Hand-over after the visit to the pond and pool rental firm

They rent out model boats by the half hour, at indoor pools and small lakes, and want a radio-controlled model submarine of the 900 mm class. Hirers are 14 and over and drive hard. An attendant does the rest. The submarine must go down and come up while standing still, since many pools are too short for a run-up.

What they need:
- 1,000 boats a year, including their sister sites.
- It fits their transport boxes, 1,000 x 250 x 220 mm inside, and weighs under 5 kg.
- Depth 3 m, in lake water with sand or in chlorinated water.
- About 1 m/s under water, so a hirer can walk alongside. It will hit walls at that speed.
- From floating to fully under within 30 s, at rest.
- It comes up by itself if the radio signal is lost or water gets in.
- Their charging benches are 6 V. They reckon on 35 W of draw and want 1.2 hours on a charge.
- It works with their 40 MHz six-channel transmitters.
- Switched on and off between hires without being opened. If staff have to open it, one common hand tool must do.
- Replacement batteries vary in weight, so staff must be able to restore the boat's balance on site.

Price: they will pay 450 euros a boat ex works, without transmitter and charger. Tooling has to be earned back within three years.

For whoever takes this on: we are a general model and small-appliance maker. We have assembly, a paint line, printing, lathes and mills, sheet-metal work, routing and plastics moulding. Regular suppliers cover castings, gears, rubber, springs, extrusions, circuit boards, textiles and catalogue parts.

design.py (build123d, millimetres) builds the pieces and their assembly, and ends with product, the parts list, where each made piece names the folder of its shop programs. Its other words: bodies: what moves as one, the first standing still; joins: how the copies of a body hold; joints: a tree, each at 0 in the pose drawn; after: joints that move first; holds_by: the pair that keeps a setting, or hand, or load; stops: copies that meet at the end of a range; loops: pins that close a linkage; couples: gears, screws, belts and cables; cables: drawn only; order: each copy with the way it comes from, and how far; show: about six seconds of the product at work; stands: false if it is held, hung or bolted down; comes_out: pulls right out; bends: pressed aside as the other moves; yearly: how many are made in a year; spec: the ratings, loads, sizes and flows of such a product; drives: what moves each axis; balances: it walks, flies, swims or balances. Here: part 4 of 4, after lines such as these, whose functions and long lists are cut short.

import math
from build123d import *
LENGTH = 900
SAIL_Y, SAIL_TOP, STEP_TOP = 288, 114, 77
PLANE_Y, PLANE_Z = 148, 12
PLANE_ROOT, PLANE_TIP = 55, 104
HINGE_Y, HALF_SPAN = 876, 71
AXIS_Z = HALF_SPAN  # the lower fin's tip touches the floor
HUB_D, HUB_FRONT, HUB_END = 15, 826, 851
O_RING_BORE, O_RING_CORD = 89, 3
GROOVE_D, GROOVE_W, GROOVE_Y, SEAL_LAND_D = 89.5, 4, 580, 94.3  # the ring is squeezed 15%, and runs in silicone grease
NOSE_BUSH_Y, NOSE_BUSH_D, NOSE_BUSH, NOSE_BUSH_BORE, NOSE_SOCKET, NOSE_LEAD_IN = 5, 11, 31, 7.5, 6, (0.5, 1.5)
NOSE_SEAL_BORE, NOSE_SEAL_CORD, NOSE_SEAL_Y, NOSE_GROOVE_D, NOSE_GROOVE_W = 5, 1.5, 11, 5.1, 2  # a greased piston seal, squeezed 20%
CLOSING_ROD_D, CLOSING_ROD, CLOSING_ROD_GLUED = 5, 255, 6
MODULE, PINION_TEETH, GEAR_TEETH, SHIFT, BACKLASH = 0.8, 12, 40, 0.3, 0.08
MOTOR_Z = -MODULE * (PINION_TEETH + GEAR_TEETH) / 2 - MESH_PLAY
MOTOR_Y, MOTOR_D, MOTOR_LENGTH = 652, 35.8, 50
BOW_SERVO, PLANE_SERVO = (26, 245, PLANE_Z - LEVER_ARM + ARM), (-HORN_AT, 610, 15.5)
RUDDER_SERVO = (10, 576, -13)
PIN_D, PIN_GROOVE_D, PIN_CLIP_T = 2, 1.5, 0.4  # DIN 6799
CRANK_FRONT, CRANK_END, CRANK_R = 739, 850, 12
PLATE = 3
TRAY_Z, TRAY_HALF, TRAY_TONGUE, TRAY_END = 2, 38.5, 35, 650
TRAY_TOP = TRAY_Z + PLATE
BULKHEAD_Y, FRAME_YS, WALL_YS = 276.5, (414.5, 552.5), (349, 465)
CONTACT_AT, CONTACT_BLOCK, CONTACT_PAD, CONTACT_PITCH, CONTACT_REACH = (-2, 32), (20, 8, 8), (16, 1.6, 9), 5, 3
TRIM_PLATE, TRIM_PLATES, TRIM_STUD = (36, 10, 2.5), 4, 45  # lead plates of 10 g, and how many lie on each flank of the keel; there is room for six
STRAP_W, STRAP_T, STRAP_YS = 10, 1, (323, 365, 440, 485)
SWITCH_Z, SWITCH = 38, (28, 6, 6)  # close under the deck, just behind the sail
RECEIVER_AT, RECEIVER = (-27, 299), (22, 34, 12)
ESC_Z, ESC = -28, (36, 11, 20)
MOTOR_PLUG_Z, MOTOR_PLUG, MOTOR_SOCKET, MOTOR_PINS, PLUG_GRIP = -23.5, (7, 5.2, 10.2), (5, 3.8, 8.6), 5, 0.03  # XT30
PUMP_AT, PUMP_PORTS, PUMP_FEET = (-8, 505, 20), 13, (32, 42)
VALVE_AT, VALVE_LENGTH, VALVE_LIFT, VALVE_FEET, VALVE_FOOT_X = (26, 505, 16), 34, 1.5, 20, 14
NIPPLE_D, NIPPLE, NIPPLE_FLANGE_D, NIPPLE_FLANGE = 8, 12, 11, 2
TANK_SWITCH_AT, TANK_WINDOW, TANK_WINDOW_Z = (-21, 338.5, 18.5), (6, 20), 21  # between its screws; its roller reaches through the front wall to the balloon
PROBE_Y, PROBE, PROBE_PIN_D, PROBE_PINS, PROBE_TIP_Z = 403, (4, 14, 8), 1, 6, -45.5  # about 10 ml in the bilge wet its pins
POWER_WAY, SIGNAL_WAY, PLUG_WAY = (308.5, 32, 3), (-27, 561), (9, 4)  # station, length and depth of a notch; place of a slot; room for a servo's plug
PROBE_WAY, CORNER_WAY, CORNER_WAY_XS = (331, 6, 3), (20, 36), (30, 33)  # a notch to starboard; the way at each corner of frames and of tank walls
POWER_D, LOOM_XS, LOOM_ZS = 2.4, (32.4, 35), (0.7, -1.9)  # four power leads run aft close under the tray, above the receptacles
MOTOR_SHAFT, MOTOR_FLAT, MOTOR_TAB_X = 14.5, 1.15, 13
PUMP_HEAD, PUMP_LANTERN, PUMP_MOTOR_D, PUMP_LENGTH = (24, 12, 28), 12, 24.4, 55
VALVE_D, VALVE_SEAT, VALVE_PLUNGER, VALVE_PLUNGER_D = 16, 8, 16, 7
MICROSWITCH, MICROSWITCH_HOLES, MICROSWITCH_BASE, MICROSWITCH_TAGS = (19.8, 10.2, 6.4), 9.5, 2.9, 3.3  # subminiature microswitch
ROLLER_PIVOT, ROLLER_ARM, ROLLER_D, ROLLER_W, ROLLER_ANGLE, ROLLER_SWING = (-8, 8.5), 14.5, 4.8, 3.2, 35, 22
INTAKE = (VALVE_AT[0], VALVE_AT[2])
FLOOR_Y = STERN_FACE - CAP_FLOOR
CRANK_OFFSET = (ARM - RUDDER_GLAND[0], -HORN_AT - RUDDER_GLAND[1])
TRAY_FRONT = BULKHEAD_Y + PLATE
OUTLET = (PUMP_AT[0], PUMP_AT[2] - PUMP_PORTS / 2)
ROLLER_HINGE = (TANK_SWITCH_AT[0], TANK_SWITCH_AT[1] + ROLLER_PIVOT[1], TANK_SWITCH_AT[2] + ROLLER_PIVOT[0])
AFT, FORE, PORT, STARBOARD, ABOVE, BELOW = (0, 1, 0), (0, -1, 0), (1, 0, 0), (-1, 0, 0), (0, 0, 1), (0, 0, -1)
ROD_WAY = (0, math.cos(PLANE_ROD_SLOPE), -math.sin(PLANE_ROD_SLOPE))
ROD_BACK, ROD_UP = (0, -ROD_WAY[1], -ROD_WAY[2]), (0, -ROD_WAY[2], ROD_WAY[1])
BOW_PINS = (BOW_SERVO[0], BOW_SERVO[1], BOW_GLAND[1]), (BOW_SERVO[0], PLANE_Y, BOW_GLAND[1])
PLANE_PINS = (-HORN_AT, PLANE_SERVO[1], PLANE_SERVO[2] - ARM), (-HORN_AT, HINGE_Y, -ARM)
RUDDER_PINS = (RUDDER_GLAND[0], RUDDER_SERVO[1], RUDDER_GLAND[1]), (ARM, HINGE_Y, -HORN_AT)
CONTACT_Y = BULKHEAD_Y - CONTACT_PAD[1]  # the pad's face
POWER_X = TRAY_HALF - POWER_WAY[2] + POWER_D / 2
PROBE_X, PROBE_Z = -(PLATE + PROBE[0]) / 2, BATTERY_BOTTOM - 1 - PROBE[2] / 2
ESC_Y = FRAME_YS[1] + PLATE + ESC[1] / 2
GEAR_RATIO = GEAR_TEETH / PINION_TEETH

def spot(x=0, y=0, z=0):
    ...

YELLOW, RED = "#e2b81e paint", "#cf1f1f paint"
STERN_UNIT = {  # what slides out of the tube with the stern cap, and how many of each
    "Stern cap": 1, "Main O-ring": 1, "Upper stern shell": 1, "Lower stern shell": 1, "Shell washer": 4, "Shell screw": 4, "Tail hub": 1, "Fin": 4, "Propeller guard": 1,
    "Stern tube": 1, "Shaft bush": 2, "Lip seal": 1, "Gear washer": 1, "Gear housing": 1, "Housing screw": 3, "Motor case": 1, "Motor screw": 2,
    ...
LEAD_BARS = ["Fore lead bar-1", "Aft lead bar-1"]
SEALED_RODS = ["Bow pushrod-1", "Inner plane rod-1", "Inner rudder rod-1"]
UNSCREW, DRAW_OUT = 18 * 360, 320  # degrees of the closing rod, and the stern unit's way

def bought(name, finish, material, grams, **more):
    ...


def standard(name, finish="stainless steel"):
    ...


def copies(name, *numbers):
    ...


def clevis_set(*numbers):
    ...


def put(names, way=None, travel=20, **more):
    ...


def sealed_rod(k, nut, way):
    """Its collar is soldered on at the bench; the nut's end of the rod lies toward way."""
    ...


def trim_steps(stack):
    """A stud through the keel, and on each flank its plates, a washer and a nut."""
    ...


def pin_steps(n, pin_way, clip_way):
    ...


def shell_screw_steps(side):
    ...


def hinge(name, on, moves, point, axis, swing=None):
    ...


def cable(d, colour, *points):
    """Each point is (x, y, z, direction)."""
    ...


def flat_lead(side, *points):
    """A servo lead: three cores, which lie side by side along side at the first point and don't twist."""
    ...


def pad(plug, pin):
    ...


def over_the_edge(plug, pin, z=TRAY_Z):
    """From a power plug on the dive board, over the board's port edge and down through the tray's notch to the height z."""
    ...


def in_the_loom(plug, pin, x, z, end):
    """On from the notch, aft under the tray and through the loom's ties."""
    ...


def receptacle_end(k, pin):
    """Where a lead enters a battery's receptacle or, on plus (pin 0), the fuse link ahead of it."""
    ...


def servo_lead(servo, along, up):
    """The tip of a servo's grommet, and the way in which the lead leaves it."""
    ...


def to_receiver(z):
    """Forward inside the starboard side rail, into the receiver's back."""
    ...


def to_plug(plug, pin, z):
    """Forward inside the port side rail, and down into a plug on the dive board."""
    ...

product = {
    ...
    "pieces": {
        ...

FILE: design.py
        "Clevis keeper": bought("silicone keeper sleeve for a clevis, 3 long", "blue rubber", "silicone", 0.05),
        "Clevis pin": bought("stainless clevis pin 2 mm, grooved for a clip", "stainless steel", "stainless steel 303", 0.2),
        "Plate washer": bought("wide washer 4.3 x 12 x 1, ISO 7093", "stainless steel", "stainless steel 304", 0.8),
        "Lip seal": bought("shaft lip seal 4 x 10 x 4", "black rubber", "rubber NBR", 0.4),
        "Gear washer": bought("thrust washer 4.3 x 13 x 1, PTFE", "white plastic", "PTFE", 0.3),
        "Board spacer": bought("nylon spacer 3.2 x 6 x 5", "white plastic", "PA6", 0.1),
        "Main O-ring": standard(f"ORING {O_RING_BORE}x{O_RING_CORD}", "black rubber"),
        "Nose O-ring": standard(f"ORING {NOSE_SEAL_BORE}x{NOSE_SEAL_CORD}", "black rubber"),
        "Closing rod": standard(f"ROD M5x{CLOSING_ROD}"),
        "Shaft clip": standard("DIN6799 3.2"),
        "Propeller washer": standard("NYLON M4", "white plastic"),
        "Shell washer": standard("NYLON M2.5", YELLOW),
        "Sail washer": standard("ISO7089 M4"),
        "Lock nut": standard("ISO4035 M4"),
        "Sail screw": standard("TAPPING 3.5x13"),
        "Boss screw": standard("TAPPING 3.5x13"),
        "Plate screw": standard("TAPPING 3.5x13"),
        "Shell screw": standard("TAPPING 2.2x9.5"),
        "Hinge screw": standard("TAPPING 2.2x13"),
        "Housing screw": standard("TAPPING 2.9x9.5"),
        "Servo screw": standard("TAPPING 2.9x9.5"),
        "Tray screw": standard("ISO10642 M4x10"),
        "Tray nut": standard("CLINCH M4"),
        "Crosshead screw": standard("ISO7045 M3x10"),
        "Board screw": standard("ISO10642 M3x14"),
        "Board nut": standard("ISO10511 M3"),
        "Foot screw": standard("ISO10642 M3x12"),
        "Foot nut": standard("ISO10511 M3"),
        "Trim stud": standard(f"ROD M3x{TRIM_STUD}"),
        "Switch screw": standard("ISO7045 M2x12"),
        "Switch nut": standard("ISO4032 M2"),
        "Motor screw": standard("ISO7045 M3x6"),
        "Pin clip": standard(f"DIN6799 {PIN_GROOVE_D}"),
        "Clevis nut": standard("ISO4035 M3"),
        "Lever screw": standard("ISO4026 M3x4"),
        "Pinion screw": standard("ISO4026 M2x3"),
        "Coupling screw": standard("ISO4026 M2.5x3"),
    },
    "bodies": {
        "hull": ["Pressure tube-1"],
        "closing rod": ["Closing knob-1", "Closing rod-1", "Nose O-ring-1"],
        "stern unit": [
            *[copy for name, count in STERN_UNIT.items() for copy in copies(name, *range(1, count + 1))],
            "Float-2", *copies("Boss screw", 3, 4), *copies("Gland", 2, 3), *copies("Bellows", 2, 3), *copies("Bellows tie", 2, 3),
            *copies("Servo case", 2, 3), *copies("Servo rail", 3, 4, 5, 6), *copies("Servo screw", *range(5, 13))],
        "bow planes": ["Plane shaft-1", "Bow plane-1", "Bow plane-2", "Plane lever-1", "Lever screw-1"],
        "bow arm": ["Servo arm-1"],
        "bow rod": ["Bow pushrod-1", "Rod collar-1", "Cuff tie-1", *clevis_set(1, 2)],
        "stern plane": ["Stern plane-1", "Horn-1", *copies("Hinge sleeve", 1, 2), *copies("Hinge screw", 1, 2)],
        "plane arm": ["Servo arm-2"],
        "plane rod": ["Inner plane rod-1", "Outer plane rod-1", "Rod collar-2", "Cuff tie-2", "Rod coupling-1", *copies("Coupling screw", 1, 2), *clevis_set(3, 4), "Clevis keeper-1"],
        "rudder": ["Rudder-1", "Horn-2", *copies("Hinge sleeve", 3, 4), *copies("Hinge screw", 3, 4)],
        "rudder arm": ["Servo arm-3"],
        "rudder rod": ["Inner rudder rod-1", "Outer rudder rod-1", "Rod collar-3", "Cuff tie-3", "Rod coupling-2", *copies("Coupling screw", 3, 4), *clevis_set(5, 6), "Clevis keeper-2"],
        "propeller": ["Propeller shaft-1", "Propeller-1", "Lock nut-1", "Propeller washer-1", "Main gear-1", "Shaft clip-1"],
        "armature": ["Motor rotor-1", "Pinion-1", "Pinion screw-1"],
        "pump rotor": ["Pump rotor-1"],
        "plunger": ["Valve plunger-1"],
        "switch lever": ["Switch lever-1"],
    },
    "joins": [
        *[[a, b, "glue"] for a, b in [
            ("Bow cap-1", "Pressure tube-1"), ("Upper bow shell-1", "Bow cap-1"), ("Deck-1", "Pressure tube-1"), ("Sail-1", "Deck-1"),
            ("Sail plane-1", "Sail-1"), ("Sail plane-2", "Sail-1"), ("Guide tube-1", "Bow cap-1"), ("Closing rod-1", "Closing knob-1"),
            ("Bow plane-1", "Plane shaft-1"), ("Bow plane-2", "Plane shaft-1"), ("Stern tube-1", "Stern cap-1"), ("Tail hub-1", "Stern tube-1"),
            *[(fin, "Tail hub-1") for fin in copies("Fin", 1, 2, 3, 4)], *[("Propeller guard-1", fin) for fin in copies("Fin", 1, 2, 3, 4)], ("Horn-1", "Stern plane-1"), ("Horn-2", "Rudder-1"),
            *[(part, "Tray-1") for part in ("Bulkhead-1", "Frame-1", "Frame-2", "Tank wall-1", "Tank wall-2", "Stern servo plate-1", "Switch plate-1")],
            *zip(copies("Servo rail", 1, 2, 3, 4, 5, 6), 2 * ["Bow servo plate-1"] + 2 * ["Stern servo plate-1"] + 2 * ["Tray-1"]),
            ("Float-1", "Bow cap-1"), ("Float-2", "Stern cap-1"), ("Nipple-1", "Stern cap-1"), ("Nipple-2", "Tank wall-2"),
            ("Contact block-1", "Bow servo plate-1"), ("Contact pad-1", "Bulkhead-1"), ("Water probe-1", "Keel-1"),
            ("Gland-1", "Bow cap-1"), ("Gland-2", "Stern cap-1"), ("Gland-3", "Stern cap-1"), ("Tail float-1", "Float-2"), ("Tail float-1", "Stern tube-1")]],
        # Double-sided foam tape, which peels off
        ["Receiver-1", "Tray-1", "glue"], ["Speed controller-1", "Frame-2", "glue"], ["Main switch-1", "Tank wall-1", "glue"],
        # Medium thread lock, which a hand tool undoes
        *[[a, b, "glue"] for a, b in [
            ("Motor screw-1", "Motor case-1"), ("Motor screw-2", "Motor case-1"), ("Pinion screw-1", "Pinion-1"), ("Lever screw-1", "Plane lever-1"),
            ("Lock nut-1", "Propeller shaft-1"), ("Propeller-1", "Propeller shaft-1"), *zip(copies("Coupling screw", 1, 2, 3, 4), copies("Rod coupling", 1, 1, 2, 2)),
            *zip(copies("Switch nut", 1, 2), copies("Switch screw", 1, 2))]],
        *[[a, b, "solder"] for a, b in [("Nose bush-1", "Guide tube-1"), ("Guide collar-1", "Guide tube-1"), *zip(copies("Rod collar", 1, 2, 3), SEALED_RODS)]],
        ["Fuse link-1", "Receptacle-1", "crimp"], ["Fuse link-2", "Receptacle-3", "crimp"],
        *[[a, b, "press"] for a, b in [
            ("Shaft bush-1", "Stern tube-1"), ("Shaft bush-2", "Stern tube-1"), ("Lip seal-1", "Stern cap-1"), ("Draw nut-1", "Crosshead-1"),
            *zip(copies("Tray nut", 1, 2, 3, 4), copies("Side rail", 1, 1, 2, 2))]],
        # Bellows, balloon, hoses, strainer, plug, receptacles and keepers are pushed on by hand
        *[[a, b, "press"] for a, b in [
            *zip(copies("Bellows", 1, 2, 3), copies("Gland", 1, 2, 3)), ("Balloon-1", "Nipple-2"), *zip(copies("Receptacle", 1, 2, 3, 4), copies("Battery", 1, 1, 2, 2)),
            ("Intake hose-1", "Nipple-1"), ("Intake hose-1", "Valve case-1"), ("Valve hose-1", "Valve case-1"), ("Valve hose-1", "Pump case-1"),
            ("Tank hose-1", "Pump case-1"), ("Tank hose-1", "Nipple-2"), ("Strainer-1", "Nipple-1"), ("Motor plug-1", "Speed controller-1"),
            ("Clevis keeper-1", "Clevis-4"), ("Clevis keeper-2", "Clevis-6")]],
        *[[a, b, "clamp"] for a, b in [
            *zip(copies("Bellows tie", 1, 2, 3), copies("Bellows", 1, 2, 3)), ("Balloon tie-1", "Balloon-1"),
            *zip(copies("Hose tie", 1, 2, 3, 4, 5, 6), 2 * ["Intake hose-1"] + 2 * ["Valve hose-1"] + 2 * ["Tank hose-1"])]],
        # Each cuff tie is drawn tight round a rod's collar, over the bellows' narrow cuff, and travels with that rod.
        *[[f"Cuff tie-{n}", f"Rod collar-{n}", "tie"] for n in (1, 2, 3)],
        *[[tie, "Tray-1", "tie"] for tie in copies("Loom tie", 1, 2, 3)],
        *[[strap, part, "tie"] for k, strap in enumerate(copies("Strap", 1, 2, 3, 4)) for part in ("Tray-1", f"Battery-{k // 2 + 1}", LEAD_BARS[k // 2], "Keel-1")],
        ["Shaft clip-1", "Propeller shaft-1", "snap"],
        *[[f"Pin clip-{n}", f"Clevis pin-{n}", "snap"] for n in range(1, 7)],
    ],
    "joints": [
        # Once off its thread, the closing rod stays in the nose while the stern unit is drawn out
        {"name": "closing rod", "type": "screw", "on": "stern unit", "moves": "closing rod", "at": spot(0, NOSE_BUSH_Y + NOSE_BUSH / 2), "axis": list(FORE), "pitch": 0.8,
         "range": [0, UNSCREW], "comes_out": True},
        {"name": "open", "type": "slide", "on": "hull", "moves": "stern unit", "at": spot(0, GROOVE_Y), "axis": list(AFT), "range": [0, DRAW_OUT],
         "after": {"closing rod": UNSCREW}, "comes_out": True, "holds_by": ["Closing rod-1", "Draw nut-1"]},
        hinge("bow planes", "hull", "bow planes", (0, PLANE_Y, PLANE_Z), PORT, 25),
        hinge("bow servo", "hull", "bow arm", BOW_SERVO, PORT),
        hinge("bow rod", "bow arm", "bow rod", BOW_PINS[0], PORT),
        hinge("stern plane", "stern unit", "stern plane", (0, HINGE_Y, 0), PORT, 30),
        hinge("plane servo", "stern unit", "plane arm", PLANE_SERVO, PORT),
        hinge("plane rod", "plane arm", "plane rod", PLANE_PINS[0], PORT),
        hinge("rudder", "stern unit", "rudder", (0, HINGE_Y, 0), ABOVE, 35),
        hinge("rudder servo", "stern unit", "rudder arm", RUDDER_SERVO, ABOVE),
        hinge("rudder rod", "rudder arm", "rudder rod", RUDDER_PINS[0], ABOVE),
        hinge("propeller", "stern unit", "propeller", (0, HUB_END, 0), AFT),
        hinge("motor", "stern unit", "armature", (0, MOTOR_Y, MOTOR_Z), AFT),
        hinge("pump", "stern unit", "pump rotor", (PUMP_AT[0], PUMP_AT[1] + PUMP_LENGTH / 2, PUMP_AT[2]), AFT),
        {"name": "valve", "type": "slide", "on": "stern unit", "moves": "plunger", "axis": list(AFT), "range": [0, VALVE_LIFT],
         "at": spot(VALVE_AT[0], VALVE_AT[1] + VALVE_LENGTH / 2, VALVE_AT[2])},
        # The full balloon presses the lever in, and the switch's own spring brings it back.
        {**hinge("tank switch", "stern unit", "switch lever", ROLLER_HINGE, PORT), "range": [0, ROLLER_SWING], "holds_by": "load"},
    ],
    "loops": [
        {"between": ["bow rod", "bow planes"], "at": spot(*BOW_PINS[1]), "axis": list(PORT)},
        {"between": ["plane rod", "stern plane"], "at": spot(*PLANE_PINS[1]), "axis": list(PORT)},
        {"between": ["rudder rod", "rudder"], "at": spot(*RUDDER_PINS[1]), "axis": list(ABOVE)},
    ],
    "couples": [{"follows": "motor", "drive": "propeller", "ratio": -GEAR_RATIO, "between": ["Pinion-1", "Main gear-1"]}],
    "stops": [*[{"joint": "valve", "at": end, "between": ["Valve plunger-1", "Valve case-1"]} for end in (0, VALVE_LIFT)],
              {"joint": "open", "at": 0, "between": ["Draw nut-1", "Guide tube-1"]},
              {"joint": "tank switch", "at": ROLLER_SWING, "between": ["Switch lever-1", "Tank switch-1"]}],
    # Each bellows is tied on its rod's collar, and folds and stretches with it
    "bends": [[f"Bellows-{k + 1}", part] for k, rod in enumerate(SEALED_RODS) for part in (rod, f"Rod collar-{k + 1}", f"Cuff tie-{k + 1}")],
    "drives": [
        {"joint": "bow planes", "by": ["Servo case-1", "Servo arm-1"], "rated": 0.26, "peak": 0.34, "speed": 300},
        {"joint": "stern plane", "by": ["Servo case-2", "Servo arm-2"], "rated": 0.3, "peak": 0.4, "speed": 300},
        {"joint": "rudder", "by": ["Servo case-3", "Servo arm-3"], "rated": 0.3, "peak": 0.4, "speed": 300},
        {"joint": "propeller", "by": ["Motor case-1", "Motor rotor-1"], "rated": 0.05, "peak": 0.12, "speed": 2700 * 6},
        {"joint": "pump", "by": ["Pump case-1", "Pump rotor-1"], "rated": 0.008, "peak": 0.02, "speed": 4000 * 6},
        {"joint": "valve", "by": ["Valve case-1", "Valve plunger-1"], "rated": 3, "peak": 5, "speed": 100},
    ],
    "balances": True,
    "stands": False,  # it floats, and lies in a cradle ashore
    # Rails
    #   6 V, 15 A: both batteries in parallel, each through its own 10 A plug and 7.5 A fuse, then a MOSFET on the dive board, which cuts every drive.
    #     A 15 A fuse link at each plus tab guards the lead from there to the board.
    #     The main switch, a latching reed, works its gate: a magnet held on the deck behind the sail switches the closed boat on and off.
    #     Drive branch, 11.1 A at peak: 10 A fuse and a 15 A plug to the speed controller. A stalled motor (17 A) blows this fuse alone.
    #     Ballast branch, 1.4 A: its own 2.5 A resettable fuse, so the tank is still emptied when the drive's fuse has blown.
    #     The batteries are charged with the hull open, since they may give off gas.
    #   5 V, 3 A: from the speed controller through its radio lead, for the receiver and the three servos.
    #   3.3 V, 20 mA: the dive board's own regulator, so that its fail-safe outlives the receiver's supply.
    # Loads
    #   Motor, 4 A, 9 A at peak: speed controller, cores of 1.3 mm2; it stops without a signal.
    #   Pump, 1 A: interlocked H-bridge on the dive board. Valve, 0.35 A: transistor on the dive board. Without a signal both empty the tank.
    #     Emptying runs for 30 s, which is 300 ml, and heeds no gauge.
    #   Servos with their potentiometers, 0.7 A each at stall: receiver, flat three-core leads.
    #   Tank switch, normally closed: input of the dive board, two cores. The balloon opens it at about 190 ml, which stops the filling.
    #   Water probe in the bilge: input of the dive board, two cores. Wet, it has the tank emptied.
    "cables": [
        *[cable(POWER_D, colour, *over_the_edge("battery 1", pin, z + 8), (POWER_X - 1.7, pad("battery 1", pin)[1] + 8, z, (-0.3, 1, 0)), (x, STRAP_YS[0] - STRAP_W / 2, z, AFT), (x, y, z, AFT))
          for pin, colour in enumerate(("red", "black")) for x, y, z, _ in [receptacle_end(0, pin)]],
        *[cable(POWER_D, colour, *in_the_loom("battery 2", pin, LOOM_XS[0], LOOM_ZS[1 - pin], leaves), receptacle_end(1, pin))
          for pin, colour, leaves in ((0, "red", 478), (1, "black", 496))],
        *[cable(POWER_D, colour, *in_the_loom("speed controller", pin, LOOM_XS[1], LOOM_ZS[pin], 506), (LOOM_XS[0], 526, LOOM_ZS[pin], AFT), (LOOM_XS[0], y - 8, LOOM_ZS[pin], AFT),
                (LOOM_XS[0] - 1, y, LOOM_ZS[pin] - 8, (-0.3, 0, -1)), (ESC[0] / 2, y, ESC_Z + 1, STARBOARD))
          for pin, colour, y in ((1, "red", ESC_Y - 1.5), (0, "black", ESC_Y + 2.5))],
        # The motor's leads are soldered on before it goes into the cap, and plugged in once the tray is home.
        *[cable(POWER_D, colour, (k * MOTOR_TAB_X, MOTOR_Y - MOTOR_LENGTH - 4, MOTOR_Z - 8, FORE), *bends, (-ESC[0] / 2 - MOTOR_PLUG[0] - 7.3, ESC_Y + 7.3, z, FORE),
                (-ESC[0] / 2 - MOTOR_PLUG[0], ESC_Y, z, PORT))
          for k, colour, z, bends in ((1, "red", MOTOR_PLUG_Z - MOTOR_PINS / 2, [(3, 588, -29, STARBOARD), (-16, 583, -27, (-1, -0.4, 0.1))]),
                                      (-1, "blue", MOTOR_PLUG_Z + MOTOR_PINS / 2, [(-21, 584, -24, (-0.7, -0.7, 0.3))]))],
        *[cable(0.9, "grey", (-SWITCH[0] / 2, WALL_YS[0] - SWITCH[1] / 2, SWITCH_Z + 1.2 * pin - 0.6, STARBOARD), (-19, 340, 34 + 1.2 * pin, FORE),
                (-14, 316, 33 + 1.2 * pin, (0.2, -1, -0.1)), (*pad("switch", 1 - pin)[:2], 22, BELOW), (*pad("switch", 1 - pin)[:3], BELOW)) for pin in (0, 1)],
        *[cable(0.9, "grey", (TANK_SWITCH_AT[0], TANK_SWITCH_AT[1] - MICROSWITCH_BASE - MICROSWITCH_TAGS, TANK_SWITCH_AT[2] + k * 0.4 * MICROSWITCH[0], FORE),
                (-18, 327.5 + k, 27 + 3 * k, (0.4, 0, 1)), (-9, 338 + k, 34 + k, (0.8, 0.5, 0)), (*pad("tank switch", 1 + k)[:2], 22, BELOW), (*pad("tank switch", 1 + k)[:3], BELOW))
          for k in (-1, 1)],
        *[cable(0.9, "yellow", (PROBE_X - PROBE[0] / 2, PROBE_Y + pin, PROBE_Z, STARBOARD), (-28, PROBE_Y + pin, -33.5, (-1, 0, 0.2)), (-32, PROBE_Y + pin, -29, ABOVE),
                (-33, 392, -17 + pin, (0, -1, 0.2)), (-35, 345, -9 + pin, (0, -1, 0.3)), *[(1.5 - TRAY_HALF, PROBE_WAY[0] + pin, z, ABOVE) for z in (1, 13)],
                (-31, 330 + pin, 19, (1, 0, 0.6)), (-24, 330 + pin, 33, (0.6, 0, 1)), (-6, 334 + pin, 39, (1, 0.4, 0)), (*pad("probe", pin)[:2], 24, BELOW), (*pad("probe", pin)[:3], BELOW))
          for pin in (0, 1)],
        *flat_lead(PORT, (-14, ESC_Y, ESC_Z + ESC[2] / 2, ABOVE), (*SIGNAL_WAY, -1, ABOVE), (*SIGNAL_WAY, 6, ABOVE), (-32, 552, 12, (-0.5, -1, -0.1)), (-36, 530, 8, FORE), *to_receiver(8)),
        *flat_lead(AFT, servo_lead(RUDDER_SERVO, STARBOARD, BELOW), (26.5, RUDDER_SERVO[1], 26.5, ABOVE), (23, RUDDER_SERVO[1], 30, STARBOARD), (-18, 572, 30, STARBOARD),
                   (-33, 558, 18, FORE), *to_receiver(11)),
        *flat_lead(ABOVE, servo_lead(PLANE_SERVO, AFT, STARBOARD), (10, 591, 25, (-0.2, -0.3, 1)), (0, 580, 35, (-0.7, -0.7, 0)), (-31, 545, 24, (-0.2, -1, -0.3)), *to_receiver(14)),
        # The bow servo stays in the hull: its lead ends in spring contacts, which meet the pad on the bulkhead as the tray goes home.
        *flat_lead(ABOVE, servo_lead(BOW_SERVO, FORE, PORT), (-7, CONTACT_Y - CONTACT_REACH - CONTACT_BLOCK[1] / 2, CONTACT_AT[1] - CONTACT_BLOCK[2] / 2, ABOVE)),
        *flat_lead(PORT, (CONTACT_AT[0], BULKHEAD_Y, CONTACT_AT[1], AFT), (CONTACT_AT[0], TRAY_FRONT + 1, CONTACT_AT[1], AFT), (-12, 288, 33, STARBOARD),
                   (-22, 288, 24, BELOW), (-22, 288, TRAY_TOP + RECEIVER[2], BELOW)),
        *[cable(1, colour, (x, y, z, way), (x, y, 24, ABOVE), (x - 5, y - 9, 30, (-0.5, -1, 0)), (x - 10, y - 20, 24, BELOW), (x - 10, y - 20, TRAY_TOP + RECEIVER[2], BELOW))
          for colour, (x, y, z, way) in (("brown", pad("receiver", 0)), ("orange", pad("receiver", 2)))],
        # The aerial, whose end lies free on the tray.
        cable(1, "white", (-35, 308, TRAY_TOP + RECEIVER[2], ABOVE), (-35, 312.5, 21.5, AFT), (-35, 475, 21.5, AFT), (-28, 536, 5.5, AFT)),
        *[cable(1.2, colour, (PUMP_AT[0] + 3 * pin, PUMP_AT[1] + PUMP_LENGTH - 3, PUMP_AT[2] + PUMP_MOTOR_D / 2 - 0.4, ABOVE), (3 * pin - 6, 549, 39, FORE),
                (22 + 2 * pin, 508, 32, (0.5, -1, -0.3)), (33, 486, 14 + 2 * pin, (0.3, -1, -0.7)), *to_plug("pump", pin, 9 + 2 * pin))
          for pin, colour in enumerate(("red", "blue"))],
        *[cable(1.2, colour, (VALVE_AT[0] + 2 * pin, VALVE_AT[1] + 12, VALVE_AT[2] + VALVE_D / 2 - 0.3, ABOVE), (28 + 2 * pin, 511, 29, (0.3, -1, 0)),
                (35.5, 490, 19 + 2 * pin, (0.1, -1, -0.5)), *to_plug("valve", pin, 14 + 2 * pin)) for pin, colour in enumerate(("red", "black"))],
    ],
    "order": [
        put("Pressure tube-1"),
        {"group": "bow servo", "steps": [
            put("Bow servo plate-1"), put(copies("Servo rail", 1, 2), STARBOARD, 6), put(["Servo case-1", "Servo arm-1"], PORT, 35),
            put(copies("Servo screw", 1, 2, 3, 4), PORT, 12), put("Contact block-1", STARBOARD, 10), put("Clevis-1", FORE, 8), *pin_steps(1, PORT, AFT),
            sealed_rod(0, 1, AFT), put("@Bow pushrod-1", FORE, 8)]},
        {"group": "guide tube", "steps": [put("Guide tube-1"), put("Guide collar-1", AFT, 85), put("Nose bush-1", FORE, 10)]},
        {"group": "bow end", "steps": [
            put("Bow cap-1"), put("Gland-1", FORE, 20), put("@bow servo", AFT, 100), put("Plate washer-1", AFT, 40), put("Plate screw-1", AFT, 55),
            put("Bellows-1", FORE, 50), put(["Bellows tie-1", "Cuff tie-1"], in_place="tied"), put("Clevis nut-2", FORE, 10),
            put("Clevis-2", FORE, 8), put("@guide tube", FORE, 105), put("Float-1", FORE, 10)]},
        put("@bow end", FORE, 60),
        {"group": "upper bow", "steps": [
            put("Upper bow shell-1"), put("Plane lever-1", BELOW, 30), put("Plane shaft-1", PORT, 130), put("Lever screw-1", AFT, 6),
            put("Bow plane-1", PORT, 16), put("Bow plane-2", STARBOARD, 16)]},
        put("@upper bow", ABOVE, 60), *pin_steps(2, PORT, FORE), put("Lower bow shell-1", BELOW, 55), put(copies("Boss screw", 1, 2), BELOW, 50),
        put("Deck-1", ABOVE, 25),
        {"group": "sail", "steps": [put("Sail-1"), put("Sail plane-1", PORT, 8), put("Sail plane-2", STARBOARD, 8)]},
        put("@sail", ABOVE, 30), put("Sail washer-1", ABOVE, 5), put("Sail screw-1", ABOVE, 15),

        {"group": "stern tube", "steps": [put("Stern tube-1"), put("Shaft bush-1", FORE, 10), put("Shaft bush-2", AFT, 10)]},
        {"group": "tail cross", "steps": [
            put("Tail hub-1"), *[put(f"Fin-{k + 1}", way, 6) for k, way in enumerate((PORT, BELOW, STARBOARD, ABOVE))],
            put("Propeller guard-1", AFT, 30)]},
        {"group": "motor unit", "steps": [
            put(["Motor case-1", "Motor rotor-1"]), put("Pinion-1", AFT, 14),
            put("Pinion screw-1", (math.cos(math.pi / PINION_TEETH), 0, -math.sin(math.pi / PINION_TEETH)), 5),
            put("Gear housing-1", AFT, 18), put(copies("Motor screw", 1, 2), AFT, 20)]},
        {"group": "plane servo", "steps": [
            put("Stern servo plate-1"), put(copies("Servo rail", 3, 4), PORT, 6), put(["Servo case-2", "Servo arm-2"], STARBOARD, 35),
            put(copies("Servo screw", 5, 6, 7, 8), STARBOARD, 12), put("Clevis-3", AFT, 8), *pin_steps(3, STARBOARD, ROD_BACK)]},
        {"group": "tank", "steps": [
            put("Tank wall-2"), put("Nipple-2", AFT, 15), put("Balloon-1", FORE, 12), put("Balloon tie-1", in_place="tied")]},
        {"group": "tank switch", "steps": [
            put("Switch plate-1"), put(["Tank switch-1", "Switch lever-1"], PORT, 8), put(copies("Switch screw", 1, 2), PORT, 14), put(copies("Switch nut", 1, 2), STARBOARD, 5)]},
        {"group": "keel", "steps": [put("Keel-1"), put("Water probe-1", STARBOARD, 5)]},
        *[{"group": f"plus lead {n}", "steps": [put(f"Receptacle-{2 * n - 1}"), put(f"Fuse link-{n}", FORE, 7)]} for n in (1, 2)],
        {"group": "front", "steps": [put("Bulkhead-1"), put("Contact pad-1", FORE, 5)]},
        {"group": "crosshead", "steps": [put("Crosshead-1"), put("Draw nut-1", AFT, 14)]},
        {"group": "port rail", "steps": [put("Side rail-1"), put(copies("Tray nut", 1, 2), STARBOARD, 5)]},
        {"group": "starboard rail", "steps": [put("Side rail-2"), put(copies("Tray nut", 3, 4), PORT, 5)]},
        {"group": "tray", "steps": [
            put("Tray-1"), put("@front", FORE, 20), put(copies("Frame", 1, 2), BELOW, 6), put(copies("Servo rail", 5, 6), ABOVE, 6),
            put(["Servo case-3", "Servo arm-3"], BELOW, 32), put(copies("Servo screw", 11, 12), BELOW, 12),
            put("Servo screw-9", path=[[0, 0, -10], [0, -8, 0]]), put("Servo screw-10", path=[[0, 0, -10], [0, 8, 0]]),
            put("Clevis-5", AFT, 8), *pin_steps(5, BELOW, FORE), put("@plane servo", ABOVE, 25),
            sealed_rod(1, 3, ROD_BACK), put("@Inner plane rod-1", ROD_WAY, 35),
            sealed_rod(2, 5, FORE), put("@Inner rudder rod-1", AFT, 70),
            put(copies("Board spacer", 1, 2, 3, 4), ABOVE, 10), put("Dive board-1", ABOVE, 40), put(copies("Board screw", 1, 2, 3, 4), BELOW, 16),
            put(copies("Board nut", 1, 2, 3, 4), ABOVE, 6), put("Receiver-1", ABOVE, 40), put("Speed controller-1", AFT, 5),
            put("Tank wall-1", ABOVE, 6), put("Main switch-1", FORE, 8), put("@tank switch", path=[[0, 0, 3.2], [0, -10, 0], [0, 0, 40]]),
            put("@tank", ABOVE, 45), put("Tank hose-1", AFT, 10),
            put(["Pump case-1", "Pump rotor-1"], path=[[0, 5, 0], [0, 0, 40]]), put(["Valve case-1", "Valve plunger-1"], ABOVE, 30),
            put(copies("Foot screw", 1, 2, 3, 4), BELOW, 14), put(copies("Foot nut", 1, 2, 3, 4), ABOVE, 25),
            put("Valve hose-1", in_place="threaded"), put(copies("Hose tie", 3, 4, 5, 6), in_place="tied"),
            put(copies("Loom tie", 1, 2, 3), in_place="tied"),
            put(copies("Battery", 1, 2), BELOW, 50), put(LEAD_BARS, BELOW, 15), put("@keel", BELOW, 16), put(copies("Strap", 1, 2, 3, 4), in_place="tied"),
            *trim_steps(0), *trim_steps(1), put(copies("Receptacle", 2, 4), FORE, 10), put("@plus lead 1", FORE, 10), put("@plus lead 2", FORE, 10),
            put("@port rail", PORT, 12), put("@crosshead", FORE, 15), put(copies("Crosshead screw", 1, 2), PORT, 12),
            put("@starboard rail", STARBOARD, 12), put(copies("Crosshead screw", 3, 4), STARBOARD, 12)]},
        {"group": "intake", "steps": [put("Nipple-1"), put("Intake hose-1", FORE, 10), put("Hose tie-2", in_place="tied")]},
        {"group": "stern plane", "steps": [put("Stern plane-1"), put("Horn-1", BELOW, 6)]},
        {"group": "rudder", "steps": [put("Rudder-1"), put("Horn-2", PORT, 6)]},

        {"group": "stern end", "steps": [
            put("Stern cap-1"), put("Main O-ring-1", FORE, 60), put(copies("Gland", 2, 3), AFT, 20), put("@stern tube", AFT, 15), put("Propeller shaft-1", AFT, 225),
            # The greased seal follows the shaft, over a thin fitting sleeve that covers clip groove and flat and is then drawn off forward.
            put("Lip seal-1", FORE, 155),
            put("Gear washer-1", FORE, 155), put("Main gear-1", FORE, 155), put("Shaft clip-1", path=[[-8, 0, 0], [0, -140, 0]]),
            put("@motor unit", FORE, 155), put(copies("Housing screw", 1, 2, 3), FORE, 140), put("@intake", FORE, 165), put("Strainer-1", AFT, 12),
            put("@tray", FORE, 210), put(copies("Tray screw", 1, 2), PORT, 14), put(copies("Tray screw", 3, 4), STARBOARD, 14),
            put("Hose tie-1", in_place="tied"), put("Motor plug-1", STARBOARD, 8),
            put(copies("Bellows", 2, 3), AFT, 50), put(copies("Bellows tie", 2, 3) + copies("Cuff tie", 2, 3), in_place="tied"), put("Float-2", ABOVE, 35), put("Tail float-1", ABOVE, 40),
            put("Rod coupling-1", ROD_WAY, 10), put("Rod coupling-2", AFT, 10), put("Coupling screw-1", ROD_UP, 5), put("Coupling screw-3", ABOVE, 5),
            put("Lower stern shell-1", BELOW, 75), *shell_screw_steps(-1),
            put("Outer plane rod-1", ROD_WAY, 160), put("Coupling screw-2", ROD_UP, 5), put("Clevis nut-4", ROD_WAY, 10), put("Clevis-4", ROD_WAY, 10),
            put("Clevis keeper-1", ROD_WAY, 12),
            put("Outer rudder rod-1", path=[[0, 7.5, 0], [0.55 * CRANK_OFFSET[0], 0.55 * (CRANK_END - CRANK_FRONT), 0.55 * CRANK_OFFSET[1]], [30, 0, -10]]),
            put("Coupling screw-4", ABOVE, 5), put("Clevis nut-6", AFT, 10), put("Clevis-6", AFT, 10), put("Clevis keeper-2", AFT, 12),
            put("Upper stern shell-1", ABOVE, 75), *shell_screw_steps(1), put(copies("Boss screw", 3, 4), BELOW, 30),
            put("@tail cross", AFT, 45), put("Propeller washer-1", AFT, 15), put("Lock nut-1", AFT, 15), put("Propeller-1", AFT, 25),
            *[put(f"Hinge sleeve-{k + 1}", way, 6) for k, way in enumerate((STARBOARD, PORT, BELOW, ABOVE))],
            put("@stern plane", AFT, 12), put("Hinge screw-1", PORT, 15), put("Hinge screw-2", STARBOARD, 15), *pin_steps(4, STARBOARD, ROD_WAY),
            put("@rudder", AFT, 30), put("Hinge screw-3", ABOVE, 15), put("Hinge screw-4", BELOW, 15), *pin_steps(6, BELOW, AFT)]},
        put("@stern end", AFT, 335),
        {"group": "closing rod", "steps": [put("Closing knob-1"), put("Nose O-ring-1", AFT, 20), put("Closing rod-1", AFT, 10)]},
        put("@closing rod", FORE, 285),
    ],
    "show": [
        {"move": {"propeller": 720, "rudder": 35}, "seconds": 1.2, "steady": True},
        {"move": {"propeller": 1440, "rudder": -35, "valve": VALVE_LIFT, "pump": 720}, "seconds": 1.2, "steady": True},
        {"move": {"propeller": 2160, "rudder": 0, "bow planes": 25, "stern plane": -30, "pump": 1440}, "seconds": 1.2, "steady": True},
        {"move": {"propeller": 2880, "bow planes": -25, "stern plane": 30, "pump": 720}, "seconds": 1.4, "steady": True},
        {"move": {"propeller": 3600, "bow planes": 0, "stern plane": 0, "valve": 0, "pump": 0}, "seconds": 1.2, "steady": True},
    ],
    "spec": {"size": [2 * PLANE_TIP, LENGTH, AXIS_Z + SAIL_TOP], "grams": 4100, "volts": 6, "watts": 35, "run_hours": 1.2,
             "flows": [{"of": "water", "bar": 0.5, "bore": 2, "open": {"valve": VALVE_LIFT}, "shut": {"valve": 0},
                        "in": spot(INTAKE[0], FLOOR_Y + NIPPLE - 1, INTAKE[1]), "out": spot(OUTLET[0], WALL_YS[1] + PLATE - NIPPLE + 1, OUTLET[1])}]},
}
